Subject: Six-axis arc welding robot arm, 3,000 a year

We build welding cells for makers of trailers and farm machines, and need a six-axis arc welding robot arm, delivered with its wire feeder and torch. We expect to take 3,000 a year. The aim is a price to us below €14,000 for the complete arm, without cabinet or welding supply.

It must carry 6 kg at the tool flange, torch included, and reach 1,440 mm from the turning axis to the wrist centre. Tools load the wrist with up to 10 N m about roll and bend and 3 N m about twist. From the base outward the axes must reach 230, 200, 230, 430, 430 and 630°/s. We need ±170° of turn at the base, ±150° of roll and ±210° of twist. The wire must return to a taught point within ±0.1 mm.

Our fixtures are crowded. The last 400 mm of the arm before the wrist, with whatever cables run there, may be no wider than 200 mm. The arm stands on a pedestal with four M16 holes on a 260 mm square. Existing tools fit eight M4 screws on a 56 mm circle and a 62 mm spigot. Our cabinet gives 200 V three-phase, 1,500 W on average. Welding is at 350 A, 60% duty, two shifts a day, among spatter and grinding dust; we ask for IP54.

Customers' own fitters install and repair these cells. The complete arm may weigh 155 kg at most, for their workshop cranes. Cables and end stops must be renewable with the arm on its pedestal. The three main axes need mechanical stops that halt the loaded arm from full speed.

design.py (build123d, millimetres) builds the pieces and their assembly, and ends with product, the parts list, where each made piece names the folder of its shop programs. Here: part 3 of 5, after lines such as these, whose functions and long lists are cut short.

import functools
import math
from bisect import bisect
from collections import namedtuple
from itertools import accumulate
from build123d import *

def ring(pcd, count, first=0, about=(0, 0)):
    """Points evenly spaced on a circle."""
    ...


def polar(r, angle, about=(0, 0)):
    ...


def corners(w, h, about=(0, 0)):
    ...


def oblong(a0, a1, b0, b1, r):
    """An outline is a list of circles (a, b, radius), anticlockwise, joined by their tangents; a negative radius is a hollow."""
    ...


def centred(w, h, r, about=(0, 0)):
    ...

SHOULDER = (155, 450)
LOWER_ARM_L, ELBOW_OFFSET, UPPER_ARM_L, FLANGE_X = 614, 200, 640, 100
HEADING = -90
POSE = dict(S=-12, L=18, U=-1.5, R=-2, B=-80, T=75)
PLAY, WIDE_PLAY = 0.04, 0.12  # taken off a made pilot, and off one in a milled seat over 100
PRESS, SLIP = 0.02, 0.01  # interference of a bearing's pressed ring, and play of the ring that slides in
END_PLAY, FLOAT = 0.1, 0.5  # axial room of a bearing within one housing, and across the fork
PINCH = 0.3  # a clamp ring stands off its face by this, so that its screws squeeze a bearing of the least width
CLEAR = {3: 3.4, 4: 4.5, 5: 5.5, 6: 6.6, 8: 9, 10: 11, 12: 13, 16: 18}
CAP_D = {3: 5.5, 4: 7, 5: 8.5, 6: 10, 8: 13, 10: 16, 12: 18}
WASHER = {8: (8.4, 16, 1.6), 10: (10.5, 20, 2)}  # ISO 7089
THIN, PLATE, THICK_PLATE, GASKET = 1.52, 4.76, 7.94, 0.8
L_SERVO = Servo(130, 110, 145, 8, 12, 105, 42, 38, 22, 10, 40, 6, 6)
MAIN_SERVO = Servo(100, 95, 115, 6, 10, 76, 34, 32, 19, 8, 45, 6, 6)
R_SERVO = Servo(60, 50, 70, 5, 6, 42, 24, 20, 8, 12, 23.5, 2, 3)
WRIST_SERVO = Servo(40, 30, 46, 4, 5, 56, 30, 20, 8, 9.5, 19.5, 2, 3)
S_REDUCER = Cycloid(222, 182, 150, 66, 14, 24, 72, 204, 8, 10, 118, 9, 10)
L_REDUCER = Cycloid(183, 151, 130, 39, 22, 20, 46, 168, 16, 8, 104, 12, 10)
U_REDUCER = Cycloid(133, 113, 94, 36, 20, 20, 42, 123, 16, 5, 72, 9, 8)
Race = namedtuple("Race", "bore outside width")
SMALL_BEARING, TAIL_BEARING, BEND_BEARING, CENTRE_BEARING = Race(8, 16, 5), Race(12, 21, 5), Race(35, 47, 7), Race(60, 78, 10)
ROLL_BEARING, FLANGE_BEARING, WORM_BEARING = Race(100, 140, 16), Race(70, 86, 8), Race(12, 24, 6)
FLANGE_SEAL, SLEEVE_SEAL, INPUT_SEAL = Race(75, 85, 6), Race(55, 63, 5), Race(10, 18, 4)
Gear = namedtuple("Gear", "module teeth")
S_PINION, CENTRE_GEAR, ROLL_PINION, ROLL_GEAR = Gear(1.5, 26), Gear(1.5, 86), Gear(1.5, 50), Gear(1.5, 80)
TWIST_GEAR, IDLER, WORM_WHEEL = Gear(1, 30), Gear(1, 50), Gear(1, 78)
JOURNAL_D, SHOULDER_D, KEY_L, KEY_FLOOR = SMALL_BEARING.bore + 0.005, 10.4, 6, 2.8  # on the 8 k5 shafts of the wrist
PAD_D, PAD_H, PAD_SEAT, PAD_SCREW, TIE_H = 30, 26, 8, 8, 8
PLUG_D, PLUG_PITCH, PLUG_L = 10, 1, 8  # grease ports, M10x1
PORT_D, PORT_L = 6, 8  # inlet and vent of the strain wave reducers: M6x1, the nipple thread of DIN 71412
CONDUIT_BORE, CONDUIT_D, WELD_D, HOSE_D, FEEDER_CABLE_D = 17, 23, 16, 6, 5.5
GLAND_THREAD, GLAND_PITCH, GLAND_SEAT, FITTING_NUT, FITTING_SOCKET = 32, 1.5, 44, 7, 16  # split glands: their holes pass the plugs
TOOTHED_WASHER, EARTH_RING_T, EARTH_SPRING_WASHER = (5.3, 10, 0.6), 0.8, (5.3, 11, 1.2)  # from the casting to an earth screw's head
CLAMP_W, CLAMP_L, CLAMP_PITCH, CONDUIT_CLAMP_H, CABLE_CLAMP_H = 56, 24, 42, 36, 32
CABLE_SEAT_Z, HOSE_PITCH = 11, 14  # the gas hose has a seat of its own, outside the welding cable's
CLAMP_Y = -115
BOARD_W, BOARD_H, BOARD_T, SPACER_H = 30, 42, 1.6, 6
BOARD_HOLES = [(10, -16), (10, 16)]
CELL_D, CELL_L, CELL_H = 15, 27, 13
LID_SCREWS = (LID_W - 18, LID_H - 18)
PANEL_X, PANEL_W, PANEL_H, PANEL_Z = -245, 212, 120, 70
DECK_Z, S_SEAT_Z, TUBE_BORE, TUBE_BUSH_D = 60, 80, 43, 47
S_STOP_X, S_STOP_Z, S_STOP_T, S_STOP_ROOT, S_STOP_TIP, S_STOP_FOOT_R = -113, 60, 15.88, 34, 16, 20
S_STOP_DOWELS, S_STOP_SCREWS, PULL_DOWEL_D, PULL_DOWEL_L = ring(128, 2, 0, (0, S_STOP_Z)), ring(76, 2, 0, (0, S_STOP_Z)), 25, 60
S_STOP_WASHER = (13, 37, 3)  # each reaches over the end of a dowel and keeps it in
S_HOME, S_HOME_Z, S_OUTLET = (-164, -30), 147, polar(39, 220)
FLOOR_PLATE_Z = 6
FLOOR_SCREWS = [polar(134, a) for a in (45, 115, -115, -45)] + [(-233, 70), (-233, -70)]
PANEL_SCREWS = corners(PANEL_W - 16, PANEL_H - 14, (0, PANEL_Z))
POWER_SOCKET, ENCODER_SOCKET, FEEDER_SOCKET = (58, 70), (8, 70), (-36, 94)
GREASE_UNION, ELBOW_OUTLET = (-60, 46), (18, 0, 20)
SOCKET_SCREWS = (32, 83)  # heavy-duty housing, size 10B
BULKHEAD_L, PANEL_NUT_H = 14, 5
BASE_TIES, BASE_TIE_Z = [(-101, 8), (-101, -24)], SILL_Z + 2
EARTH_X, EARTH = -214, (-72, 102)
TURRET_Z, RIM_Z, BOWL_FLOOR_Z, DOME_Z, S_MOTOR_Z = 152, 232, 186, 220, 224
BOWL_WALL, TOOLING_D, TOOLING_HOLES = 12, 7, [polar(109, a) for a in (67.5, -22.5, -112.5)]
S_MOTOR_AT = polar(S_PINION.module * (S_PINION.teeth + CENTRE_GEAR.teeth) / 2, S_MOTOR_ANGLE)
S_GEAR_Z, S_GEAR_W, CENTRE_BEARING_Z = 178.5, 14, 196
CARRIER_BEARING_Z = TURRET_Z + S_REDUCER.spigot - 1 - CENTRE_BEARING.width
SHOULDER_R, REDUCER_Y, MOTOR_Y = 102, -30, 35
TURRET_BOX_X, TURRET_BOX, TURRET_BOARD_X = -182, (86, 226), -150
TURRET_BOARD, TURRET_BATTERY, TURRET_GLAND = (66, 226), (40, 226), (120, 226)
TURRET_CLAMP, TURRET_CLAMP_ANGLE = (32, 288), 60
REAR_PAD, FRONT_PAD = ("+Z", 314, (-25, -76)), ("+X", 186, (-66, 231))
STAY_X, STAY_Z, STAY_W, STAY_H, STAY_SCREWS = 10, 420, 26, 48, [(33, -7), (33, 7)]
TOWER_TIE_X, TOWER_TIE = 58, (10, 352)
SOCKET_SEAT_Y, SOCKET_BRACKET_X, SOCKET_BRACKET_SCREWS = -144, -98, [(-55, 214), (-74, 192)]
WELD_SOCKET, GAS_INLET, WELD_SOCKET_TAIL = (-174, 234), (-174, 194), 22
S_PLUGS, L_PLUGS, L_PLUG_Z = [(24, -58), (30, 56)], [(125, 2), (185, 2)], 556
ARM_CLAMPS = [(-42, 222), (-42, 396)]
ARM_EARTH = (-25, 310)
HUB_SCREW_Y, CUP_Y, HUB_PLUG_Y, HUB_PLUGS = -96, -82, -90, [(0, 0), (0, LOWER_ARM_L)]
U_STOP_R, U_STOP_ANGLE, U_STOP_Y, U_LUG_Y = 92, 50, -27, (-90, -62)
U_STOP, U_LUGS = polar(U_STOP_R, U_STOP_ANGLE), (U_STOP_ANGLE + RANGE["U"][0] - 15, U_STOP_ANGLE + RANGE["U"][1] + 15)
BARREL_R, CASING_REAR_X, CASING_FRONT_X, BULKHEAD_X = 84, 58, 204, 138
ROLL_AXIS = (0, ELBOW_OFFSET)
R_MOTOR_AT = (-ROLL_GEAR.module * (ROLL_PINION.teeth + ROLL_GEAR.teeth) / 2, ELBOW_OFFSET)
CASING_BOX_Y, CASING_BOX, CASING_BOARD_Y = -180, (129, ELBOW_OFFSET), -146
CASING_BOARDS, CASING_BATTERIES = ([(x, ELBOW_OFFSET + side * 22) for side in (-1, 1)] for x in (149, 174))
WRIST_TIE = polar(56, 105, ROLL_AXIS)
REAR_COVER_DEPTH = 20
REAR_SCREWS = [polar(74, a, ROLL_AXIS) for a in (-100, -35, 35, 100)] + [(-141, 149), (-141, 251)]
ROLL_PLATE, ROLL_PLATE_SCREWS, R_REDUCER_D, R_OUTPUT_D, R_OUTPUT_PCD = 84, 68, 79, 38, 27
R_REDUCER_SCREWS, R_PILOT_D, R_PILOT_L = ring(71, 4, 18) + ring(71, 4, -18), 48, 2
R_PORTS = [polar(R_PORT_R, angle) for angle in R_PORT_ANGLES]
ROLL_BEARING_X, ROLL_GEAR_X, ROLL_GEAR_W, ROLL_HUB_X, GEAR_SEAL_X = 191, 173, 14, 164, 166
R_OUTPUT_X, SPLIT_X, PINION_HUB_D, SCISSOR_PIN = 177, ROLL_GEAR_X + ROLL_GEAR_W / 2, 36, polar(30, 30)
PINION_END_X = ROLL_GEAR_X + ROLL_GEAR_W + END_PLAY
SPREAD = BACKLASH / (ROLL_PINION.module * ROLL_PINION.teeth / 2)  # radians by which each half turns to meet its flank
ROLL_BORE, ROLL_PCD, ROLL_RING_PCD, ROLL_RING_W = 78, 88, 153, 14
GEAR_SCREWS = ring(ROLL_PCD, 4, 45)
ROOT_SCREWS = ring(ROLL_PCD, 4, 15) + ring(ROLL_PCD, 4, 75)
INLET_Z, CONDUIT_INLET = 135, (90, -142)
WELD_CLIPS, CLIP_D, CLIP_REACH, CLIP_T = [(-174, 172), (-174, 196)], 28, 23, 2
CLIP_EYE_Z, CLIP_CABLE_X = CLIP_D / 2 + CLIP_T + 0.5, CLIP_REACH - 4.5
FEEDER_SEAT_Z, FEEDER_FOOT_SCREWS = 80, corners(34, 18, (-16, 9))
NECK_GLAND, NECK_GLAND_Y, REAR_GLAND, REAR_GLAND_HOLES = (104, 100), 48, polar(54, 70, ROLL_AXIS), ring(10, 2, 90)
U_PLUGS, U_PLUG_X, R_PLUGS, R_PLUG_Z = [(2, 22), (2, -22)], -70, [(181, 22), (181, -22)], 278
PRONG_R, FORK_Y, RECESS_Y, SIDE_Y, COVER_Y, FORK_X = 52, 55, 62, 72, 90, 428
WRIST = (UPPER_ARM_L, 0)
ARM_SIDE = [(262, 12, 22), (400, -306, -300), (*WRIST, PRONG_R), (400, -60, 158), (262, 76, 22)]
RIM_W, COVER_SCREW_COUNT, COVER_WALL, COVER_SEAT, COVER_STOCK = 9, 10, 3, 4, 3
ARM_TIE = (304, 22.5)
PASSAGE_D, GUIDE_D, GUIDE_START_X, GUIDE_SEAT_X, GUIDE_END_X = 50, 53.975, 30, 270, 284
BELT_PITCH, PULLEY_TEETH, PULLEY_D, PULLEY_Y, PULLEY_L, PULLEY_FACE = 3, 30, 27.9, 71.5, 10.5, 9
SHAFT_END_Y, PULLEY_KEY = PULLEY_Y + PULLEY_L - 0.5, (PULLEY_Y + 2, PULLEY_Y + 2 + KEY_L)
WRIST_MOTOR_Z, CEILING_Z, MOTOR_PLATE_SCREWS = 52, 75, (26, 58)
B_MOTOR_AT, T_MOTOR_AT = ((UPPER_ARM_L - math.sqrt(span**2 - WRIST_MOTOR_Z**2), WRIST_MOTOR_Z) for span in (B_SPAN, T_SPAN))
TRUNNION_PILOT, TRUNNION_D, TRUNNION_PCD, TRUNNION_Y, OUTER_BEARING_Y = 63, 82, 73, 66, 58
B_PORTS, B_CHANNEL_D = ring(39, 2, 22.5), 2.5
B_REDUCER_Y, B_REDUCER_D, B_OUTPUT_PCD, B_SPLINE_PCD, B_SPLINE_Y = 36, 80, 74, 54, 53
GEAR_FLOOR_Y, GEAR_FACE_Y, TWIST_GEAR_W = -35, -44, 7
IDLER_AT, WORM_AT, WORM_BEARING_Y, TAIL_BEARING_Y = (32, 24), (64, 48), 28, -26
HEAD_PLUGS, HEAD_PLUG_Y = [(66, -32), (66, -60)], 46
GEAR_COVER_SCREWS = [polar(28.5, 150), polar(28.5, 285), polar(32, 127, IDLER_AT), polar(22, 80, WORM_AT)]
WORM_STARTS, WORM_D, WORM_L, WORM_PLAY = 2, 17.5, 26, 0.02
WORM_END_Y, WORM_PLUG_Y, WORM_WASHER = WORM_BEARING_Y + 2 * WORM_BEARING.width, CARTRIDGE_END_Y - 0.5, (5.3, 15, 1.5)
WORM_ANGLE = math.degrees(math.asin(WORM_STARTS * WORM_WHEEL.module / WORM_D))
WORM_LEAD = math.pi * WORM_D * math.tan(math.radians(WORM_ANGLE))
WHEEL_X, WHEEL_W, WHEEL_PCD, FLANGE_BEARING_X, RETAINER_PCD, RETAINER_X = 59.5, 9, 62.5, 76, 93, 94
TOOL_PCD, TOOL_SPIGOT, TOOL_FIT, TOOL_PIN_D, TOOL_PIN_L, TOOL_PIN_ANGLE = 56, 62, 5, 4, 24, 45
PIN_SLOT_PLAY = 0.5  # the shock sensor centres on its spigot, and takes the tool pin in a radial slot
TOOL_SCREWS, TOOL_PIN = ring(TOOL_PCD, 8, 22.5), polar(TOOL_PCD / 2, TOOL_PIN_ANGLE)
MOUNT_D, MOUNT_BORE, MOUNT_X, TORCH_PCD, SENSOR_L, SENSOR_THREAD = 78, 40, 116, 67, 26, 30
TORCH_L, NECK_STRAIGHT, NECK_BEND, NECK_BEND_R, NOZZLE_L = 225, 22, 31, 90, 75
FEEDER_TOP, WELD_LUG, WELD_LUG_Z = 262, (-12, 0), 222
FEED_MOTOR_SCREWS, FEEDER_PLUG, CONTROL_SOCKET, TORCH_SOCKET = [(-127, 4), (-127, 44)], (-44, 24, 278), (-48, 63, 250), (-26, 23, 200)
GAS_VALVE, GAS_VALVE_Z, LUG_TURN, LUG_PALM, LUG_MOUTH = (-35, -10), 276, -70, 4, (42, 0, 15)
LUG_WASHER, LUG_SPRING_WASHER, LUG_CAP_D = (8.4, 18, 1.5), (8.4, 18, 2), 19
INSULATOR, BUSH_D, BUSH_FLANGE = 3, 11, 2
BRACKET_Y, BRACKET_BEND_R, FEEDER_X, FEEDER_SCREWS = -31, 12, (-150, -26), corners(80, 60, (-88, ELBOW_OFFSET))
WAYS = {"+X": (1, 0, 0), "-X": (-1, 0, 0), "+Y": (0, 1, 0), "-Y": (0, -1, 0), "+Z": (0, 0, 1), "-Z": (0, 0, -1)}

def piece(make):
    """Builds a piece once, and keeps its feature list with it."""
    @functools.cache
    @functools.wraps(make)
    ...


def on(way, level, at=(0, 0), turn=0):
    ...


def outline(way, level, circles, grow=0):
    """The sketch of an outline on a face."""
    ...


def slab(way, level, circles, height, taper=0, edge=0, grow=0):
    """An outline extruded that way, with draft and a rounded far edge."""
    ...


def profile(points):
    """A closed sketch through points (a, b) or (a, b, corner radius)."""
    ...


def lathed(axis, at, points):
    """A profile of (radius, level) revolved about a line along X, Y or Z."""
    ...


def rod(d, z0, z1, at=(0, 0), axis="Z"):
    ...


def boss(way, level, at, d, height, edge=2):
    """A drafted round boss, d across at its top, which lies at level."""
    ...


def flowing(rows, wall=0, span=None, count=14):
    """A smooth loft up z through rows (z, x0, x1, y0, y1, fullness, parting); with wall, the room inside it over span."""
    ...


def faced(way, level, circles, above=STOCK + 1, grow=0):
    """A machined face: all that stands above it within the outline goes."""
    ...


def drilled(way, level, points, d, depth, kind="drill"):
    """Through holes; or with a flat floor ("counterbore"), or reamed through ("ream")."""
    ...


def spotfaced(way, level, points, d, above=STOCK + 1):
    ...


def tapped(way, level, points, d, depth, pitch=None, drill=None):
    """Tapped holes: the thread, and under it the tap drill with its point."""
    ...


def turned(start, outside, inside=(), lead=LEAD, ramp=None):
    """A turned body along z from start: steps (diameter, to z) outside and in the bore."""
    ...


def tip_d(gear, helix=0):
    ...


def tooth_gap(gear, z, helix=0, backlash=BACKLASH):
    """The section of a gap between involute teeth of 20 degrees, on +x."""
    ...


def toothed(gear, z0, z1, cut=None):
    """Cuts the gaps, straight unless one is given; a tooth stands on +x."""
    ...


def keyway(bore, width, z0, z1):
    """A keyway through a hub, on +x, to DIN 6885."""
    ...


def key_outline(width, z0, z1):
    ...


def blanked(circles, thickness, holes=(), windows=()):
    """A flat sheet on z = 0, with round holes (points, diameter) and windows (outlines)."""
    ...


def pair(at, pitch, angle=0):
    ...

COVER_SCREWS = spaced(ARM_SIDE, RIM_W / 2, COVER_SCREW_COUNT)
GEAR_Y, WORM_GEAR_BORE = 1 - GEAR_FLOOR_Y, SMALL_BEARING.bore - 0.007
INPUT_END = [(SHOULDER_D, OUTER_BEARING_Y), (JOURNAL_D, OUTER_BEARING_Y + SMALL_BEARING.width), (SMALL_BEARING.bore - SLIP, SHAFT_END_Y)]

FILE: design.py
@piece
def make_gasket():
    """Under a belt cover, whose screws squeeze it by 15%; drawn as cut"""
    with BuildPart() as gasket:
        blanked([(a, b, r + 0.8) for a, b, r in ARM_SIDE], GASKET, [(COVER_SCREWS, 4.2)], [[(a, b, r - RIM_W - 0.8) for a, b, r in ARM_SIDE]])
    return gasket.part


@piece
def make_encoder_board():
    """Feeds two encoders, and backs them up from one cell"""
    with BuildPart() as board:
        blanked(centred(BOARD_W, BOARD_H, 2), BOARD_T, [(BOARD_HOLES, 3.2)])
    return board.part


# ================================================================ Bought parts

def servo_case(servo):
    """A motor's section: square, with the corners taken back for the flange screws."""
    half, cut = servo.square / 2, (servo.pcd / 2 - CAP_D[servo.screw] / 2 - 0.5) * math.sqrt(2) - servo.square / 2
    return profile([(i * a, j * b, servo.square / 16) for i, j in ((1, 1), (-1, 1), (-1, -1), (1, -1)) for a, b in ((half, cut), (cut, half))[::i * j]])


def servo_sockets(servo):
    """The mouths of a motor's power and encoder sockets, which look along its x."""
    large = servo.square >= 100
    return ((servo.square / 2 + (14 if large else 3), 0, -servo.stator - servo.brake / 2),
            (servo.square * 0.4 + (12 if large else 3), 0, -servo.stator - servo.brake - servo.encoder / 2))


def socket_on(mouth, d, width, large):
    """Round on a large motor, flat on a small one."""
    x, y, z = mouth
    add(rod(d, x - 20, x, (y, z), "X") if large else slab("-X", x, centred(width, 9, 1, (y, z)), 7))


@piece
def make_stator(servo):
    """Flange at z = 0, shaft toward +z."""
    with BuildPart() as stator:
        extrude(servo_case(servo), servo.stator, dir=(0, 0, -1))
        add(slab("-Z", 0, centred(servo.square, servo.square, servo.square / 8), servo.flange))
        turned(0, [(servo.pilot, 3)])
        for z in (0.3, 0.85):  # joints of the end shields
            add(rod(2 * servo.square, -servo.stator * z, -servo.stator * z - 1) - rod(servo.square - 2, 0, -servo.stator), mode=Mode.SUBTRACT)
        add([rod(servo.square / 2 + 1, -servo.flange, -servo.stator), rod(servo.shaft * 1.25 + 0.06, -servo.flange, 3)], mode=Mode.SUBTRACT)
        drilled("+Z", 0, ring(servo.pcd, 4, 45), CLEAR[servo.screw], servo.flange)
    return stator.part


@piece
def make_rotor(servo):
    journal = servo.shaft * 1.25
    with BuildPart() as rotor:
        turned(-servo.stator - servo.brake - 8, [(journal, 2 - servo.stator), (servo.square / 2, -servo.flange - 0.1), (journal, servo.shoulder), (servo.shaft, servo.reach)])
        add(slab("+X", 0, key_outline(servo.key, servo.shoulder + 2, servo.reach - 2), servo.shaft / 2 + 0.4 * servo.key))
        add(rod(servo.square / 2, 0.1 - servo.stator, 3 - servo.stator))
        tapped("+Z", servo.reach, [(0, 0)], servo.end_screw, 3.5 * servo.end_screw)
    return rotor.part


@piece
def make_brake(servo):
    with BuildPart() as brake:
        extrude(Pos(0, 0, -servo.stator) * servo_case(servo), servo.brake, dir=(0, 0, -1))
        chamfer(brake.faces().sort_by(Axis.Z)[0].edges(), servo.square / 25)
        socket_on(servo_sockets(servo)[0], 22, 14, servo.square >= 100)
        drilled("+Z", -servo.stator, [(0, 0)], servo.shaft * 1.25 + 0.06, servo.brake)
    return brake.part


@piece
def make_encoder(servo):
    top = -servo.stator - servo.brake
    with BuildPart() as encoder:
        add(slab("-Z", top, [(0, 0, servo.square * 0.4)], servo.encoder, 3, servo.square / 12))
        socket_on(servo_sockets(servo)[1], 15, 17, servo.square >= 100)
        drilled("+Z", top, [(0, 0)], servo.square / 2, 10)
    return encoder.part


@piece
def make_shock_sensor():
    """Along z from the mount."""
    with BuildPart() as sensor:
        turned(-3, [(MOUNT_BORE - PLAY, 0), (MOUNT_D - 2, 6), (54, SENSOR_L)], [(3, SENSOR_L - 16), (SENSOR_THREAD, SENSOR_L)])
        add(slab("+Z", 0, [(*polar(side * PIN_SLOT_PLAY, TOOL_PIN_ANGLE, TOOL_PIN), TOOL_PIN_D / 2 + 0.01) for side in (1, -1)], 4.5), mode=Mode.SUBTRACT)
        drilled("+Z", 6, ring(TORCH_PCD, 4), CLEAR[4], 6)
    return sensor.part


@piece
def make_torch_body():
    """The housing of the pull rolls."""
    with BuildPart() as body:
        turned(SENSOR_L - 14, [(SENSOR_THREAD, SENSOR_L), (54, 40)])
        add(flowing([(SENSOR_L + 1, -24, 24, -24, 24, 2.5, 0), (50, -33, 33, -31, 31, 4, 0), (100, -35, 35, -32, 32, 4, 0), (135, -30, 30, -29, 29, 3.5, 0), (170, -31, 31, -30, 30, 3, 0), (190, -22, 22, -22, 22, 2, 0)]))
        add([boss("+X", 50, (0, 48), 24, 24, 3), boss("+X", 41, (0, 88), 34, 12, 3)])  # pressure knob and roll cap
        drilled("-Z", 0, [(0, 0)], 3, 190)
    return body.part


@piece
def make_torch_collar():
    with BuildPart() as collar:
        turned(190, [(50, 204), (36, 210), (30, TORCH_L)], [(3, TORCH_L)], 1)
        add(boss("+X", 34, (0, 212), 16, 24))  # neck clamp
    return collar.part


NECK_END = Pos(NECK_BEND_R, 0, TORCH_L + NECK_STRAIGHT) * Rot(0, NECK_BEND, 0) * Pos(-NECK_BEND_R, 0, 28)


@piece
def make_torch_neck():
    with BuildPart() as neck:
        with BuildLine(Plane.XZ):
            Line((0, TORCH_L), (0, TORCH_L + NECK_STRAIGHT))
            CenterArc((NECK_BEND_R, TORCH_L + NECK_STRAIGHT), NECK_BEND_R, 180, -NECK_BEND)
            Line(polar(NECK_BEND_R, 180 - NECK_BEND, (NECK_BEND_R, TORCH_L + NECK_STRAIGHT)), (NECK_END.position.X, NECK_END.position.Z))
        with BuildSketch(Plane.XY.offset(TORCH_L)):
            Circle(9)
            Circle(1.5, mode=Mode.SUBTRACT)
        sweep()
    return neck.part


@piece
def make_gas_nozzle():
    with BuildPart() as nozzle:
        add(lathed("Z", (0, 0), [(4, 0), (11, 0, 1), (11, NOZZLE_L - 22, 20), (8.5, NOZZLE_L), (7.5, NOZZLE_L), (9, NOZZLE_L - 22), (9, 20), (4, 20)]))
    return nozzle.part


@piece
def make_contact_tip():
    with BuildPart() as tip:
        turned(0, [(8, NOZZLE_L - 25), (6, NOZZLE_L + 1)], [(1.3, NOZZLE_L + 1)])
    return tip.part


FEEDER_FACE_Y = BRACKET_Y + THICK_PLATE + INSULATOR


@piece
def make_feeder():
    """Four-roll feed plate with gas valve, drawn in the casing's frame; the wire runs along the R axis."""
    x0, x1 = FEEDER_X
    rolls = corners(50, 32, ((x0 + x1) / 2, ELBOW_OFFSET))
    with BuildPart() as feeder:
        add(slab("+Y", FEEDER_FACE_Y, oblong(x0, x1, 150, FEEDER_TOP, 10), CONTROL_SOCKET[1] - FEEDER_FACE_Y, edge=4))
        add(slab("+Y", 36, oblong(x0 + 10, x1 - 10, 162, 240, 8), 30), mode=Mode.SUBTRACT)
        add([boss("+Y", 56, at, 29, 20) for at in rolls])
        add([boss("+Y", 70, at, 14, 14) for at in rolls])
        add([rod(34, x1, x1 + 26, ROLL_AXIS, "X"), rod(18, x0 - 26, x0, ROLL_AXIS, "X")])  # torch socket and wire inlet
        add([rod(22, ELBOW_OFFSET, WELD_LUG_Z, WELD_LUG), rod(16, FEEDER_TOP - 12, GAS_VALVE_Z + 8, GAS_VALVE)])
        tapped("+Z", WELD_LUG_Z, [WELD_LUG], 8, 15)
        tapped("-Y", FEEDER_FACE_Y, FEEDER_SCREWS, 8, 14)
        tapped("+Z", FEEDER_TOP, FEED_MOTOR_SCREWS, 5, 13)
    return feeder.part


@piece
def make_feed_motor():
    with BuildPart() as motor:
        add(slab("+Z", FEEDER_TOP, oblong(-136, -44, -14, 62, 14), 40, edge=8))
        add(Pos(-84, 48, 312) * Rot(-22, 0, 0) * lathed("Y", (0, 0), [(0, -58), (36, -58, 16), (36, 30, 3), (31, 32), (31, 62, 8), (0, 62)]))
        drilled("-Z", FEEDER_TOP, FEED_MOTOR_SCREWS, CLEAR[5], 30)
        spotfaced("+Z", FEEDER_TOP + 30, FEED_MOTOR_SCREWS, 10, 12)
    return motor.part


@piece
def make_welding_lug():
    """A crimp lug in a moulded boot, which the screw sinks into; the cable leaves along x."""
    reach, _, z = LUG_MOUTH
    with BuildPart() as lug:
        turned(0, [(26, 2 * z)], lead=1.5)
        add(rod(22, 0, reach, (0, z), "X"))
        drilled("+Z", 2 * z, [(0, 0)], LUG_CAP_D, 2 * z - LUG_PALM, "counterbore")
        drilled("+Z", LUG_PALM, [(0, 0)], CLEAR[8], LUG_PALM)
    return lug.part


@piece
def make_blanking_plug(hole):
    with BuildPart() as plug:
        turned(-8, [(hole + 0.3, 0), (1.4 * hole, 0.2 * hole + 0.5)], lead=hole / 16)
    return plug.part


@piece
def make_feeder_bush():
    with BuildPart() as bush:
        turned(-THICK_PLATE - 2, [(BUSH_D, 0), (19, BUSH_FLANGE)], [(8.2, BUSH_FLANGE)], 0.2)
    return bush.part


def race_room(reducer):
    """Where a reducer's two main bearings and its seal lie: from, to, outside diameter."""
    d, top = reducer.pilot - 7, reducer.height - 6
    return (1 - reducer.spigot, 13 - reducer.spigot, d), (top - 19, top - 7, d), (top - 7, top, d)

@piece
def make_reducer_case(reducer):
    """The pin ring of a cycloidal reducer; its flange bears on z = 0, and the output lies toward +z."""
    first, second, seal = race_room(reducer)
    with BuildPart() as case:
        turned(-reducer.spigot, [(reducer.pilot - PLAY, 0), (reducer.flange, reducer.collar), (reducer.pilot, seal[1])], [(first[2], first[1]), (reducer.shaft + 2, second[0]), (seal[2], seal[1])])
        drilled("-Z", 0, ring(reducer.pcd, reducer.count, 180 / reducer.count), CLEAR[reducer.screw], reducer.collar)
    return case.part


@piece
def make_reducer_carrier(reducer):
    """Carrier with its crankshafts and discs, as one"""
    seat = [(CENTRE_BEARING.outside + SLIP, TURRET_Z - CARRIER_BEARING_Z + END_PLAY)] * (reducer == S_REDUCER)  # for the centre gear's lower bearing
    with BuildPart() as carrier:
        turned(1 - reducer.spigot, [(reducer.shaft - PLAY, reducer.height)], [*seat, (reducer.bore, reducer.height)])
        tapped("+Z", reducer.height, ring(reducer.out_pcd, reducer.out_count), reducer.out_screw, 19)
    return carrier.part


@piece
def make_main_bearing(reducer):
    low, high, d = race_room(reducer)[0]
    with BuildPart() as bearing:
        turned(0, [(d, high - low)], [(reducer.shaft + PLAY, high - low)])
    return bearing.part


def main_seal(reducer):
    low, high, d = race_room(reducer)[2]
    return Race(reducer.shaft, d, high - low)


def input_end(reducer):
    return MOTOR_Y - REDUCER_Y + reducer.height - 10


@piece
def make_input_gear(reducer, servo):
    """Comes with its reducer; drawn from the motor's flange."""
    gear, end = Gear(1.5, 14), input_end(reducer)
    with BuildPart() as part:
        turned(servo.shoulder, [(reducer.bore - 3, servo.reach + 12), (16, end - 14), (tip_d(gear), end)], [(servo.shaft + 0.02, servo.reach + 1), (CLEAR[6], end)])
        keyway(servo.shaft, servo.key, servo.shoulder, servo.reach)
        toothed(gear, end - 14, end)
    return part.part


@piece
def make_centre_gear():
    """The hollow input of the S reducer, shut in between a bearing in the carrier and one in the turret; drawn in the turret's frame."""
    low, top, journal = CARRIER_BEARING_Z + CENTRE_BEARING.width, CENTRE_BEARING_Z + CENTRE_BEARING.width, CENTRE_BEARING.bore + PRESS / 2
    with BuildPart() as gear:
        turned(CARRIER_BEARING_Z, [(journal, low), (65, low + 1), (80, S_GEAR_Z), (tip_d(CENTRE_GEAR), S_GEAR_Z + S_GEAR_W), (65, CENTRE_BEARING_Z), (journal, top)], [(55, top)])
        toothed(CENTRE_GEAR, S_GEAR_Z, S_GEAR_Z + S_GEAR_W)
    return gear.part


@piece
def make_roll_reducer():
    """Circular spline and output bearing of the R unit; z is the casing's x."""
    with BuildPart() as case:
        turned(BULKHEAD_X - R_PILOT_L, [(R_PILOT_D - SLIP, BULKHEAD_X), (R_REDUCER_D - PLAY, BULKHEAD_X + 14), (72, R_OUTPUT_X - 5)], [(42.1, 162), (R_OUTPUT_D + PLAY, R_OUTPUT_X - 5)])
        tapped("-Z", BULKHEAD_X, R_REDUCER_SCREWS, 4, 10)
    return case.part


@piece
def make_roll_flexspline():
    with BuildPart() as cup:
        turned(BULKHEAD_X + 4, [(42, 161.9), (R_OUTPUT_D - PLAY, R_OUTPUT_X)], lead=0.2)
        drilled("-Z", BULKHEAD_X + 4, [(0, 0)], 40.1, 17, "counterbore")
        tapped("+Z", R_OUTPUT_X, ring(R_OUTPUT_PCD, 6), 4, 10)
    return cup.part


@piece
def make_roll_wave_generator():
    low, high = R_SERVO.shoulder, R_SERVO.reach + 0.5
    with BuildPart() as cam:
        turned(low, [(40, high)], [(R_SERVO.shaft + 0.02, high)])
        keyway(R_SERVO.shaft, R_SERVO.key, low, high)
    return cam.part


@piece
def make_bend_flexspline():
    """Hat flexspline with the outer ring of its crossed roller bearing; z is the head's y."""
    with BuildPart() as hat:
        turned(B_REDUCER_Y, [(B_REDUCER_D - PLAY, B_REDUCER_Y + 11), (43.9, 51)], [(42.1, 51)], 0.2)
        add(rod(62.1, B_REDUCER_Y + 2, 52) - rod(43.9, 0, 52), mode=Mode.SUBTRACT)
        drilled("-Z", B_REDUCER_Y, ring(B_OUTPUT_PCD, 8), CLEAR[3], 11)
    return hat.part


@piece
def make_bend_spline():
    with BuildPart() as spline:
        turned(B_REDUCER_Y + 2.1, [(62, B_SPLINE_Y)], [(44, B_SPLINE_Y)])
        tapped("+Z", B_SPLINE_Y, ring(B_SPLINE_PCD, 8), 3, 9)
    return spline.part


@piece
def make_bend_wave_generator():
    """With its input shaft."""
    with BuildPart() as cam:
        turned(B_REDUCER_Y - SMALL_BEARING.width, [(JOURNAL_D, B_REDUCER_Y), (SHOULDER_D, 44), (42, 51), *INPUT_END], lead=0.3)
        faced("+X", KEY_FLOOR, key_outline(2, *PULLEY_KEY), 1.5)
        tapped("+Z", SHAFT_END_Y, [(0, 0)], 3, 8)
    return cam.part


@piece
def make_worm():
    """Hardened and ground, two starts, right-handed; at z = 0 a groove lies on +x. Both flanks are drawn with the mean lead"""
    m, slope = WORM_WHEEL.module, math.tan(math.radians(20))
    half = (WORM_LEAD / WORM_STARTS / 2 + WORM_PLAY) / 2
    groove = Plane.XZ * profile([(WORM_D / 2 + h * m, side * (half + h * m * slope)) for h, side in ((-1.25, -1), (1.2, -1), (1.2, 1), (-1.25, 1))])
    turn = Solid.sweep(groove, Wire(Edge.make_helix(WORM_LEAD, WORM_LEAD, WORM_D / 2)), is_frenet=True)
    with BuildPart() as worm:
        turned(2 * PINCH - WORM_END_Y, [(WORM_BEARING.bore + 0.005, -WORM_BEARING_Y), (14.6, -WORM_L / 2), (WORM_D + 2 * m, WORM_L / 2), (14, -TAIL_BEARING_Y),
                                        (TAIL_BEARING.bore + 0.005, GEAR_Y), (JOURNAL_D, GEAR_Y + TWIST_GEAR_W)], lead=0.3)
        for k in range(-3 * WORM_STARTS, 3 * WORM_STARTS - 1):
            add(Pos(0, 0, k * WORM_LEAD / WORM_STARTS) * turn, mode=Mode.SUBTRACT, clean=False)
        faced("+X", KEY_FLOOR, key_outline(2, GEAR_Y + FLOAT, GEAR_Y + FLOAT + KEY_L), 1.5)
        tapped("-Z", 2 * PINCH - WORM_END_Y, [(0, 0)], 5, 10)
    return worm.part


@piece
def make_worm_wheel():
    """Throated, so that its teeth wrap the worm; it clamps the flange bearing's inner ring"""
    middle, centres = WORM_AT
    hob = Axis((centres + 2, 0, middle), (0, *polar(1, -WORM_ANGLE)))
    gap = Solid.revolve(tooth_gap(WORM_WHEEL, middle, WORM_ANGLE, 0).rotate(hob, -35), 70, hob)
    with BuildPart() as wheel:
        turned(WHEEL_X, [(81.5, WHEEL_X + WHEEL_W), (74.5, FLANGE_BEARING_X)], [(SLEEVE_SEAL.bore, FLANGE_BEARING_X)], 0.3)
        add(Pos(0, 0, middle) * Solid.make_torus(centres, WORM_D / 2 - WORM_WHEEL.module), mode=Mode.SUBTRACT)
        toothed(WORM_WHEEL, WHEEL_X, WHEEL_X + WHEEL_W, gap)
        drilled("-Z", WHEEL_X, ring(WHEEL_PCD, 4), CLEAR[4], FLANGE_BEARING_X - WHEEL_X)
    return wheel.part


@piece
def make_pulley():
    """30 grooves of HTD 3M form, flanged on the inner side"""
    r, z = PULLEY_D / 2, PULLEY_L - PULLEY_FACE
    half = [(r - 1.3, 0.8, 0.8), (r - 0.05, 1.08, 0.3), (r - 0.05, 1.4), (r + 0.5, 1.4)]
    groove = Solid.extrude(Pos(0, 0, z) * profile([(a, -b, *corner) for a, b, *corner in half] + half[::-1]), (0, 0, PULLEY_FACE))
    with BuildPart() as pulley:
        turned(0, [(PULLEY_D + 4, z), (PULLEY_D, PULLEY_L)], [(8.02, PULLEY_L)], 0.2)
        add([Rot(0, 0, 360 * k / PULLEY_TEETH) * groove for k in range(PULLEY_TEETH)], mode=Mode.SUBTRACT)
        keyway(8, 2, 0, PULLEY_L)
    return pulley.part


def ball_row(race, play=0):
    return Pos(0, 0, race.width / 2) * Solid.make_torus((race.bore + race.outside) / 4, 0.15 * (race.outside - race.bore) + play)


@piece
def make_inner_ring(race, grooved=False):
    with BuildPart() as part:
        turned(0, [(race.bore + 0.32 * (race.outside - race.bore), race.width)], [(race.bore, race.width)], 0.1)
        if grooved:
            add(ball_row(race, SLIP), mode=Mode.SUBTRACT)
    return part.part


@piece
def make_outer_ring(race, grooved=False):
    """With the balls or rollers"""
    with BuildPart() as part:
        turned(0, [(race.outside, race.width)], [(race.bore + 0.32 * (race.outside - race.bore) + 0.1, race.width)], 0.2)
        if grooved:
            add(ball_row(race))
    return part.part


@piece
def make_lip_seal(seal):
    r, out, w = seal.bore / 2, seal.outside / 2, seal.width
    with BuildPart() as part:
        add(lathed("Z", (0, 0), [(r + 0.5, 0), (out, 0), (out, w), (out - 1.2, w), (out - 1.2, 1.5), (r + 1.6, 1.5), (r + 1.2, w - 1), (r - 0.3, w - 1), (r - 0.3, w - 2)]))
    return part.part


@piece
def make_v_ring():
    """It is stretched over the guide tube; its lip runs on the rear cover, at z = 0."""
    r = GUIDE_D / 2
    with BuildPart() as seal:
        add(lathed("Z", (0, 0), [(r - 0.6, -7), (r + 3, -7), (r + 4, -2.8), (r + 1.2, -2.4), (r + 5, -0.6), (r + 4.6, 0.3), (r - 0.6, -1.5)]))
    return seal.part


@piece
def make_belt(span, width):
    """The teeth are left off"""
    loop = [(0, 0, PULLEY_D / 2 + 0.02), (span, 0, PULLEY_D / 2 + 0.02)]
    with BuildPart() as belt:
        extrude(outline("+Z", -width / 2, loop, 1.3), width)
        extrude(outline("+Z", -width / 2, loop), width, mode=Mode.SUBTRACT)
    return belt.part


def hexagon(flats, z):
    return Pos(0, 0, z) * profile(ring(flats / math.cos(math.pi / 6), 6))


@piece
def make_screw(standard, d, length):
    """ISO 4762 cap screw or ISO 7380 button head."""
    cap, tip = standard == "ISO4762", min(0.12 * d, 0.6)
    head = [(CAP_D[d] / 2, 0), (CAP_D[d] / 2, 0.9 * d), (CAP_D[d] / 2 - 0.09 * d, d)] if cap else [(0.95 * d, 0), (0.95 * d, 0.08 * d), (0.86 * d, 0.22 * d), (0.39 * d, 0.55 * d)]
    key = ({3: 2.5, 4: 3, 5: 4, 6: 5, 8: 6, 10: 8, 12: 10} if cap else {3: 2, 4: 2.5, 5: 3, 6: 4, 8: 5})[d]
    with BuildPart() as screw:
        add(lathed("Z", (0, 0), [(0, -length), (d / 2 - tip, -length), (d / 2, tip - length), (d / 2, 0), *head, (0, head[-1][1])]))
        extrude(hexagon(key, 0.45 * head[-1][1]), d, dir=(0, 0, 1), mode=Mode.SUBTRACT)
    return screw.part


@piece
def make_set_screw(d, length):
    """ISO 4026, with a flat point."""
    with BuildPart() as screw:
        turned(-length, [(d, 0)], lead=d / 10)
        extrude(hexagon(d / 2, -0.4 * d), d, dir=(0, 0, 1), mode=Mode.SUBTRACT)
    return screw.part


@piece
def make_washer(bore, outside, thickness):
    with BuildPart() as washer:
        with BuildSketch():
            Circle(outside / 2)
            Circle(bore / 2, mode=Mode.SUBTRACT)
        extrude(amount=thickness)
    return washer.part


@piece
def make_key():
    with BuildPart() as key:
        add(slab("+X", KEY_FLOOR, key_outline(2, 0, KEY_L), 2))
    return key.part


@piece
def make_dowel(d, length):
    with BuildPart() as dowel:
        turned(0, [(d, length)], lead=d / 10)
    return dowel.part


@piece
def make_pull_dowel():
    with BuildPart() as dowel:
        turned(0, [(PULL_DOWEL_D + PRESS, PULL_DOWEL_L)], lead=1)
        tapped("-Z", 0, [(0, 0)], 16, 24, 2)
    return dowel.part


@piece
def make_grease_plug():
    with BuildPart() as plug:
        turned(-PLUG_L, [(PLUG_D, 0), (14, 3)])
        extrude(hexagon(5, -2), 5, dir=(0, 0, 1), mode=Mode.SUBTRACT)
    return plug.part


@piece
def make_stop_pad():
    """Struck on its face, which stands 10 above the screw's head."""
    with BuildPart() as pad:
        turned(0, [(PAD_D, PAD_H)], [(CLEAR[PAD_SCREW], PAD_SEAT), (CAP_D[PAD_SCREW] + 0.5, PAD_H)])
    return pad.part


@piece
def make_grease_elbow():
    """The hose leaves along x."""
    with BuildPart() as elbow:
        turned(-PLUG_L, [(PLUG_D, 0), (15, ELBOW_OUTLET[2] + 8)])
        add(rod(13, 0, ELBOW_OUTLET[0], ELBOW_OUTLET[1:], "X"))
        add([rod(7, -PLUG_L, ELBOW_OUTLET[2] + 4), rod(6, 0, ELBOW_OUTLET[0], ELBOW_OUTLET[1:], "X")], mode=Mode.SUBTRACT)
    return elbow.part


@piece
def make_lifting_eye():
    with BuildPart() as eye:
        turned(-20, [(12, 0), (30, 8)], lead=1)
        add(Pos(0, 0, 27.5) * Rot(90, 0, 0) * Solid.make_torus(21, 6))
    return eye.part


@piece
def make_clamp(height, *seats):
    """A block clamp on z = 0, with its seats (diameter, z) along x; its layers are drawn as one"""
    with BuildPart() as clamp:
        add(slab("+Z", 0, centred(CLAMP_L, CLAMP_W, 5), height))
        for d, z in seats:
            drilled("+X", CLAMP_L / 2, [(0, z)], d, CLAMP_L)
        drilled("+Z", height, pair((0, 0), CLAMP_PITCH, 90), CLEAR[6], height)
    return clamp.part


@piece
def make_conduit_fitting():
    """A split conduit gland, thread toward -z; its halves and its insert are drawn as one"""
    end = FITTING_NUT + FITTING_SOCKET
    with BuildPart() as fitting:
        turned(-8, [(GLAND_THREAD, 0), (GLAND_THREAD + 2, end)], [(GLAND_THREAD - 4, FITTING_NUT), (CONDUIT_D, end)])
        extrude(hexagon(GLAND_THREAD + 4, 0) - outline("+Z", 0, [(0, 0, GLAND_THREAD / 2)]), FITTING_NUT, dir=(0, 0, 1))
    return fitting.part


@piece
def make_bushing(d, *holes):
    """A split gland; its halves and its slit insert are drawn as one, and holes that lie close together as one bore"""
    with BuildPart() as bushing:
        turned(-8, [(GLAND_THREAD, 0), (GLAND_THREAD + 2, 7)], lead=1)
        drilled("-Z", -8, [(0, 0)], 24, 3, "counterbore")
        drilled("+Z", 7, [(0, 0)], 26, 2, "counterbore")
        drilled("+Z", 5, holes, d, 10)
        extrude(hexagon(GLAND_THREAD + 4, 0) - outline("+Z", 0, [(0, 0, GLAND_THREAD / 2)]), 5, dir=(0, 0, 1))
    return bushing.part


@piece
def make_cable_clip():
    """A P-clip round a rubber insert with a hole each for cable and hose, which run along y."""
    with BuildPart() as clip:
        add([slab("+Z", 0, oblong(-6, CLIP_REACH + 3, -7.5, 7.5, 2), CLIP_T), rod(CLIP_D + 2 * CLIP_T, -9, 9, (CLIP_REACH, CLIP_EYE_Z), "Y")])
        drilled("+Y", 9, [(CLIP_CABLE_X, CLIP_EYE_Z)], WELD_D, 18)
        drilled("+Y", 9, [(CLIP_CABLE_X + HOSE_PITCH, CLIP_EYE_Z)], HOSE_D, 18)
        drilled("+Z", CLIP_T, [(0, 0)], CLEAR[5], CLIP_T)
    return clip.part


@piece
def make_tube_bush():
    """Rounds the mouth of the cable tube, where the harness bends and twists"""
    r, seat = TUBE_BORE / 2, TUBE_BUSH_D / 2 - 0.05
    with BuildPart() as bush:
        add(lathed("Z", (0, 0), [(r, -4, 3.5), (seat + 4, -4, 1), (seat + 4, 0), (seat, 0), (seat, 5.5), (r, 5.5)]))
    return bush.part


@piece
def make_tie_mount():
    """A saddle for a cable tie; the cable runs along x."""
    with BuildPart() as mount:
        add(slab("+Z", 0, [(0, 0, 7.5)], TIE_H))
        drilled("+Z", TIE_H, [(0, 0)], 8, TIE_H - 2, "counterbore")
        drilled("+Z", 2, [(0, 0)], CLEAR[4], 2)
        add(slab("+Y", -8, centred(5, 1.4, 0.3, (0, TIE_H - 2)), 16), mode=Mode.SUBTRACT)
    return mount.part


@piece
def make_battery():
    with BuildPart() as cell:
        turned(-CELL_L / 2, [(CELL_D, CELL_L / 2)])
    return cell.part


@piece
def make_battery_clip():
    """The cell lies along y."""
    with BuildPart() as clip:
        add(slab("+Z", 0, centred(CELL_D + 2.4, 12, 1), CELL_H + 3))
        add(rod(CELL_D, -6, 6, (0, CELL_H), "Y"), mode=Mode.SUBTRACT)
        drilled("+Z", CELL_H, [(0, 0)], 7, CELL_H - 2.5, "counterbore")
        drilled("+Z", 2.5, [(0, 0)], CLEAR[3], 2.5)
    return clip.part


@piece
def make_heavy_socket():
    """Bulkhead housing 10B with its insert and locking lever, on the plate's face."""
    with BuildPart() as socket:
        add([slab("+Z", 0, centred(43, 93, 4), 4), slab("+Z", 4, centred(43, 73, 5), 24, edge=1), slab("-Z", 0, centred(34, 59, 3), 14)])
        add(slab("+Z", 16, centred(35, 65, 3), 12), mode=Mode.SUBTRACT)
        add([rod(1.6, 16, 25, (4.5 * i - 11.25, 7 * j - 21)) for i in range(6) for j in range(7)])
        for side in (-1, 1):
            add(slab("+X", side * 22.5 - 1, [(0, 14, 7), (-26, 24, 4)], 2))
        drilled("+Z", 4, corners(*SOCKET_SCREWS), CLEAR[4], 4)
    return socket.part


@piece
def make_bulkhead(thread, d, length, tail=0):
    """A round socket or union that a nut holds in a plate; tail: an insulating sleeve over its terminal."""
    with BuildPart() as socket:
        turned(-BULKHEAD_L - tail, [*[(thread - 2, -BULKHEAD_L)] * bool(tail), (thread, 0), (d + 4, 4), (d, length)], lead=1)
        drilled("+Z", length, [(0, 0)], d / 2, length - 6, "counterbore")
    return socket.part


@piece
def make_panel_nut(thread):
    with BuildPart() as nut:
        extrude(hexagon(thread + 5, 0), PANEL_NUT_H, dir=(0, 0, 1))
        drilled("-Z", 0, [(0, 0)], thread, PANEL_NUT_H)
    return nut.part


# ================================================================ Places

def where(place, *point):
    return [round(v, 4) for v in (place * Pos(*point or (0, 0, 0))).position]


def toward(place, way="+Z"):
    return [round(v, 7) for v in ((place * Pos(*WAYS.get(way, way))).position - place.position).normalized()]


def bearing_to(place, other):
    """The angle at which one shaft sees another."""
    seen = (place.inverse() * other).position
    return math.degrees(math.atan2(seen.Y, seen.X))


def meshed(place, gear, other, other_gear):
    """Turns a spur gear so that its teeth lie in the other's gaps."""
    sense = Vector(toward(place)).dot(Vector(toward(other)))
    return place * Rot(0, 0, bearing_to(place, other) + (sense * bearing_to(other, place) * other_gear.teeth + 180) / gear.teeth)


BASE = Rot(0, 0, HEADING)
TURRET = BASE * Rot(0, 0, POSE["S"])
LOWER = TURRET * Pos(SHOULDER[0], 0, SHOULDER[1]) * Rot(0, POSE["L"], 0)
CASING = LOWER * Pos(0, 0, LOWER_ARM_L) * Rot(0, -POSE["U"], 0)
UPPER = CASING * Pos(0, 0, ELBOW_OFFSET) * Rot(POSE["R"], 0, 0)
HEAD = UPPER * Pos(UPPER_ARM_L, 0, 0) * Rot(0, -POSE["B"], 0)
TOOL = HEAD * on("+X", 0, turn=POSE["T"] - 90)
TORCH = TOOL * Pos(0, 0, MOUNT_X)

S_CASE, S_CARRIER = TURRET * on("-Z", TURRET_Z, turn=180 / S_REDUCER.count), BASE * on("-Z", TURRET_Z)
L_CASE, L_CARRIER = TURRET * on("-Y", REDUCER_Y, SHOULDER), LOWER * on("-Y", REDUCER_Y)
U_CASE, U_CARRIER = CASING * on("-Y", REDUCER_Y), LOWER * on("-Y", REDUCER_Y, (0, LOWER_ARM_L))
S_MOTOR = TURRET * on("-Z", S_MOTOR_Z, S_MOTOR_AT, -90)
S_ROTOR = meshed(S_MOTOR, S_PINION, TURRET, CENTRE_GEAR)
L_MOTOR, U_MOTOR = TURRET * on("-Y", MOTOR_Y, SHOULDER, 180), CASING * on("-Y", MOTOR_Y, turn=90)
R_MOTOR = CASING * on("+X", BULKHEAD_X - THICK_PLATE, R_MOTOR_AT, 180)
BARREL, ROLL, R_UNIT = CASING * on("+X", 0, ROLL_AXIS), UPPER * on("+X", 0), CASING * on("+X", 0, R_MOTOR_AT)
R_MESH = meshed(R_UNIT, ROLL_PINION, ROLL, ROLL_GEAR)
R_OUTPUT, SCISSOR = (R_MESH * Rot(0, 0, side * math.degrees(SPREAD)) for side in (1, -1))
B_MOTOR, T_MOTOR = UPPER * on("+Y", RECESS_Y, B_MOTOR_AT, 180), UPPER * on("-Y", -RECESS_Y, T_MOTOR_AT)
LEFT, RIGHT = UPPER * on("+Y", 0, WRIST), UPPER * on("-Y", 0, WRIST)
WORM = HEAD * on("-Y", 0, WORM_AT, -90 - (POSE["T"] - 180) * WORM_WHEEL.teeth / WORM_STARTS)
IDLER_SHAFT = meshed(HEAD * on("-Y", 0, IDLER_AT), IDLER, WORM, TWIST_GEAR)
TWIST_SHAFT = meshed(HEAD * on("-Y", 0), TWIST_GEAR, IDLER_SHAFT, IDLER)
BELT_Y = PULLEY_Y + PULLEY_L - PULLEY_FACE / 2
PULLEYS = [B_MOTOR * Pos(0, 0, WRIST_SERVO.shoulder), LEFT * Pos(0, 0, PULLEY_Y), T_MOTOR * Pos(0, 0, WRIST_SERVO.shoulder), TWIST_SHAFT * Pos(0, 0, PULLEY_Y)]
PANEL_FACE = PANEL_X - PLATE
CLAMPS = [TURRET * on("-Y", CLAMP_Y, TURRET_CLAMP, TURRET_CLAMP_ANGLE), *[LOWER * on("-Y", CLAMP_Y, at, 90) for at in ARM_CLAMPS]]
CABLE_CLAMPS = [place * Pos(0, 0, CONDUIT_CLAMP_H + THIN * bool(k)) for k, place in enumerate(CLAMPS)]
CONDUIT_FITTING, GREASE_ELBOW = CASING * on("-Z", INLET_Z, CONDUIT_INLET), BASE * on("-Z", DECK_Z, S_OUTLET, 180)
CABLE_CLIPS, WELDING_LUG = [CASING * on("-X", CASING_REAR_X, at, 180) for at in WELD_CLIPS], CASING * on("+Z", WELD_LUG_Z, WELD_LUG, LUG_TURN)
WELDING_SOCKET, GAS_UNION = (TURRET * on("-X", SOCKET_BRACKET_X, at) for at in (WELD_SOCKET, GAS_INLET))
BOARDS = [TURRET * on("-X", TURRET_BOARD_X, TURRET_BOARD, 180), *[CASING * on("-Y", CASING_BOARD_Y, at) for at in CASING_BOARDS]]
CLIPS = [TURRET * on("-X", TURRET_BOARD_X, TURRET_BATTERY, 180), *[CASING * on("-Y", CASING_BOARD_Y, at) for at in CASING_BATTERIES]]
PADS = [(TURRET * on(*pad), "turret") for pad in (REAR_PAD, FRONT_PAD)]
S_STOP, STOP_PIN = BASE * on("+X", S_STOP_X - S_STOP_T), CASING * on("-Y", U_STOP_Y, U_STOP)
EARTHS = [(BASE * on("-X", EARTH_X, EARTH), "base"), (LOWER * on("-Y", CLAMP_Y, ARM_EARTH, -90), "lower arm")]  # the wire leaves along x
EARTH_RING_TOP = TOOTHED_WASHER[2] + EARTH_RING_T
FEEDER_GLAND = CASING * on("-X", CASING_REAR_X - REAR_COVER_DEPTH, REAR_GLAND, 150)
TOOLING_PLUGS = [TURRET * Pos(x, y, BOWL_FLOOR_Z - 3 + abs(y) * math.tan(math.radians(1.2))) for x, y in TOOLING_HOLES]
TIES = [*[(BASE * on("-Z", BASE_TIE_Z, at), "base") for at in BASE_TIES], (CASING * on("-X", BULKHEAD_X, WRIST_TIE, -15), "casing"), (UPPER * on("+Y", RECESS_Y, ARM_TIE), "upper arm"),
        (TURRET * on("-X", TOWER_TIE_X, TOWER_TIE, 90), "turret")]
PLUGS = [(frame * on(way, level, at), body) for frame, body, way, level, points in (
    (TURRET, "turret", "+Z", DOME_Z, S_PLUGS), (TURRET, "turret", "+Z", L_PLUG_Z, L_PLUGS), (CASING, "casing", "-X", U_PLUG_X, U_PLUGS), (CASING, "casing", "+Z", R_PLUG_Z, R_PLUGS),
    (LOWER, "lower arm", "-Y", HUB_PLUG_Y, HUB_PLUGS)) for at in points]
INNER_SEAT = Pos(0, 0, -GEAR_FLOOR_Y - SMALL_BEARING.width)
SMALL_BEARINGS = [  # place; the housing's body; the shaft and its body
    (LEFT * Pos(0, 0, B_REDUCER_Y - SMALL_BEARING.width), "head", "B wave generator-1", "B input"),
    (TWIST_SHAFT * INNER_SEAT, "head", "Twist shaft-1", "T input"),
    (IDLER_SHAFT * INNER_SEAT, "head", "Idler-1", "T idler"),
    (IDLER_SHAFT * Pos(0, 0, -GEAR_FACE_Y), "head", "Idler-1", "T idler"),
    (LEFT * Pos(0, 0, OUTER_BEARING_Y), "upper arm", "B wave generator-1", "B input"),
    (RIGHT * Pos(0, 0, OUTER_BEARING_Y), "upper arm", "Twist shaft-1", "T input")]
WORM_BEARINGS = [(WORM * Pos(0, 0, -WORM_BEARING_Y - k * WORM_BEARING.width), "head", "Worm-1", "T worm") for k in (1, 2)]
TAIL_BEARINGS = [(WORM * Pos(0, 0, -TAIL_BEARING_Y), "head", "Worm-1", "T worm")]
CENTRE_BEARINGS = [(TURRET * Pos(0, 0, z), body, "S centre gear-1", "S centre gear") for z, body in ((CENTRE_BEARING_Z, "turret"), (CARRIER_BEARING_Z, "base"))]

# ---- Screws: what they hold -> standard, diameter, length, and each one's place and body
# Cap screws are class 12.9. Earth and lug screws stand on conical spring washers; the port screws have sealant on their threads; the others, but for the grease screws, are set with medium thread locker.
# The carrier screws, at 38 kN (M10) and 24 kN (M8), press their 300 HV washers on the castings with 175 MPa. They hold 3000 N m on S, 3500 on L and 1150 on U.
SCREWS = {}


def fasten(name, d, length, body, frame, way, level, points=((0, 0),), standard="ISO4762"):
    SCREWS.setdefault(name, (standard, d, length, []))[3].extend((frame * on(way, level, at), body) for at in points)


fasten("Floor plate screw", 4, 10, "base", BASE, "-Z", FLOOR_PLATE_Z - THIN, FLOOR_SCREWS, "ISO7380")
fasten("Connector plate screw", 5, 12, "base", BASE, "-X", PANEL_FACE, PANEL_SCREWS)
fasten("Stop plate screw", 12, 40, "base", S_STOP, "-Z", -S_STOP_WASHER[2], S_STOP_SCREWS)
for place, body in EARTHS:
    fasten("Earth screw", 5, 12, body, place, "+Z", EARTH_RING_TOP + EARTH_SPRING_WASHER[2])
fasten("Socket screw", 4, 8, "base", BASE, "-X", PANEL_FACE - 4, corners(*SOCKET_SCREWS, POWER_SOCKET) + corners(*SOCKET_SCREWS, ENCODER_SOCKET))
for axis, reducer, case, case_body, case_length, carrier, carrier_body, wall, carrier_length in (
        ("S", S_REDUCER, S_CASE, "turret", 40, S_CARRIER, "base", TURRET_Z - DECK_Z, 35),
        ("L", L_REDUCER, L_CASE, "turret", 35, L_CARRIER, "lower arm", REDUCER_Y - HUB_SCREW_Y, 35),
        ("U", U_REDUCER, U_CASE, "casing", 30, U_CARRIER, "lower arm", REDUCER_Y - HUB_SCREW_Y, 40)):
    fasten(f"{axis} case screw", reducer.screw, case_length, case_body, case, "+Z", reducer.collar, ring(reducer.pcd, reducer.count, 180 / reducer.count))
    fasten(f"{axis} carrier screw", reducer.out_screw, carrier_length, carrier_body, carrier, "+Z", wall + WASHER[reducer.out_screw][2], ring(reducer.out_pcd, reducer.out_count))
MOTORS = {"S": (MAIN_SERVO, S_MOTOR, "turret", 20), "L": (L_SERVO, L_MOTOR, "turret", 25), "U": (MAIN_SERVO, U_MOTOR, "casing", 20),
          "R": (R_SERVO, R_MOTOR, "casing", 12), "B": (WRIST_SERVO, B_MOTOR, "upper arm", 10), "T": (WRIST_SERVO, T_MOTOR, "upper arm", 10)}
for axis, (servo, place, body, length) in MOTORS.items():
    fasten(f"{axis} motor screw", servo.screw, length, body, place, "-Z", -servo.flange, ring(servo.pcd, 4, 45))
fasten("S pinion screw", 6, 16, "S rotor", S_ROTOR, "+Z", S_MOTOR_Z - S_GEAR_Z + 2)
fasten("Input gear screw", 6, 70, "L rotor", L_MOTOR, "+Z", input_end(L_REDUCER))
fasten("Input gear screw", 6, 70, "U rotor", U_MOTOR, "+Z", input_end(U_REDUCER))
fasten("Stay screw", 5, 12, "turret", TURRET, "+Z", STAY_Z + PLATE, STAY_SCREWS)
fasten("Socket bracket screw", 6, 16, "turret", TURRET, "-Y", SOCKET_SEAT_Y - PLATE, SOCKET_BRACKET_SCREWS)
fasten("Roll gear screw", 5, 40, "upper arm", ROLL, "-Z", ROLL_HUB_X, GEAR_SCREWS)
fasten("Root screw", 5, 70, "upper arm", ROLL, "-Z", ROLL_HUB_X, ROOT_SCREWS)
fasten("Roll ring screw", 5, 16, "casing", BARREL, "+Z", CASING_FRONT_X + ROLL_RING_W - 6, ring(ROLL_RING_PCD, 12, 15))
fasten("Roll pinion screw", 4, 20, "R pinion", R_OUTPUT, "+Z", PINION_END_X + THIN, ring(R_OUTPUT_PCD, 6))
fasten("R reducer screw", 4, 16, "casing", R_MOTOR, "-Z", 0, R_REDUCER_SCREWS)
fasten("Roll plate screw", 5, 16, "casing", R_MOTOR, "-Z", 0, corners(ROLL_PLATE_SCREWS, ROLL_PLATE_SCREWS))
fasten("R shaft screw", 3, 8, "R rotor", R_MOTOR, "+Z", R_SERVO.reach + 1.5, standard="ISO7380")
for place, body in zip(PULLEYS, ("B rotor", "B input", "T rotor", "T input")):
    fasten("Pulley screw", 3, 8, body, place, "+Z", PULLEY_L + THIN, standard="ISO7380")

for name, way, motor, place in (("Left", "+Y", B_MOTOR, LEFT), ("Right", "-Y", T_MOTOR, RIGHT)):
    fasten(f"{name} plate screw", 4, 12, "upper arm", motor, "+Z", PLATE, corners(*MOTOR_PLATE_SCREWS))
    fasten(f"{name} trunnion screw", 4, 10, "upper arm", place, "+Z", TRUNNION_Y, ring(TRUNNION_PCD, 6))
    fasten(f"{name} cover screw", 4, 12, "upper arm", UPPER, way, sum(WAYS[way]) * (SIDE_Y + GASKET + COVER_SEAT), COVER_SCREWS)
fasten("B spline screw", 3, 20, "upper arm", LEFT, "+Z", TRUNNION_Y, ring(B_SPLINE_PCD, 8))
fasten("B output screw", 3, 16, "head", HEAD, "+Y", B_REDUCER_Y + 11, ring(B_OUTPUT_PCD, 8))
fasten("Gear cover screw", 3, 10, "head", HEAD, "-Y", GEAR_FACE_Y - THICK_PLATE + 3.5, GEAR_COVER_SCREWS)
fasten("Grease screw", 6, 6, "head", HEAD, "+Y", HEAD_PLUG_Y, HEAD_PLUGS, "ISO7380")
fasten("Port screw", PORT_D, PORT_L, "upper arm", LEFT, "+Z", TRUNNION_Y, B_PORTS, "ISO4026")
fasten("Port screw", PORT_D, PORT_L, "casing", R_MOTOR, "-Z", THICK_PLATE - PORT_L, R_PORTS, "ISO4026")
fasten("Retainer screw", 3, 16, "head", HEAD, "+X", RETAINER_X, ring(RETAINER_PCD, 6), "ISO7380")
fasten("Worm wheel screw", 4, 25, "flange", TOOL, "-Z", WHEEL_X, ring(WHEEL_PCD, 4))
fasten("Worm screw", 5, 10, "T worm", WORM, "-Z", -WORM_END_Y - WORM_WASHER[2], standard="ISO7380")
fasten("Tool screw", 4, 16, "flange", TOOL, "+Z", MOUNT_X - 6, TOOL_SCREWS)
fasten("Torch screw", 4, 16, "flange", TORCH, "+Z", 6, ring(TORCH_PCD, 4))
fasten("Rear cover screw", 4, 10, "casing", CASING, "-X", CASING_REAR_X - COVER_SEAT, REAR_SCREWS)
fasten("Turret lid screw", 4, 10, "turret", TURRET, "-X", TURRET_BOX_X - COVER_SEAT, corners(*LID_SCREWS, TURRET_BOX))
fasten("Casing lid screw", 4, 10, "casing", CASING, "-Y", CASING_BOX_Y - COVER_SEAT, corners(*LID_SCREWS, CASING_BOX))
fasten("Bracket screw", 8, 20, "casing", CASING, "+Z", FEEDER_SEAT_Z + THICK_PLATE, FEEDER_FOOT_SCREWS)
fasten("Feeder screw", 8, 25, "casing", CASING, "-Y", BRACKET_Y - BUSH_FLANGE, FEEDER_SCREWS, "ISO7380")
fasten("Feed motor screw", 5, 40, "casing", CASING, "+Z", FEEDER_TOP + 30, FEED_MOTOR_SCREWS)
fasten("Lug screw", 8, 20, "casing", WELDING_LUG, "+Z", LUG_PALM + LUG_WASHER[2] + LUG_SPRING_WASHER[2])
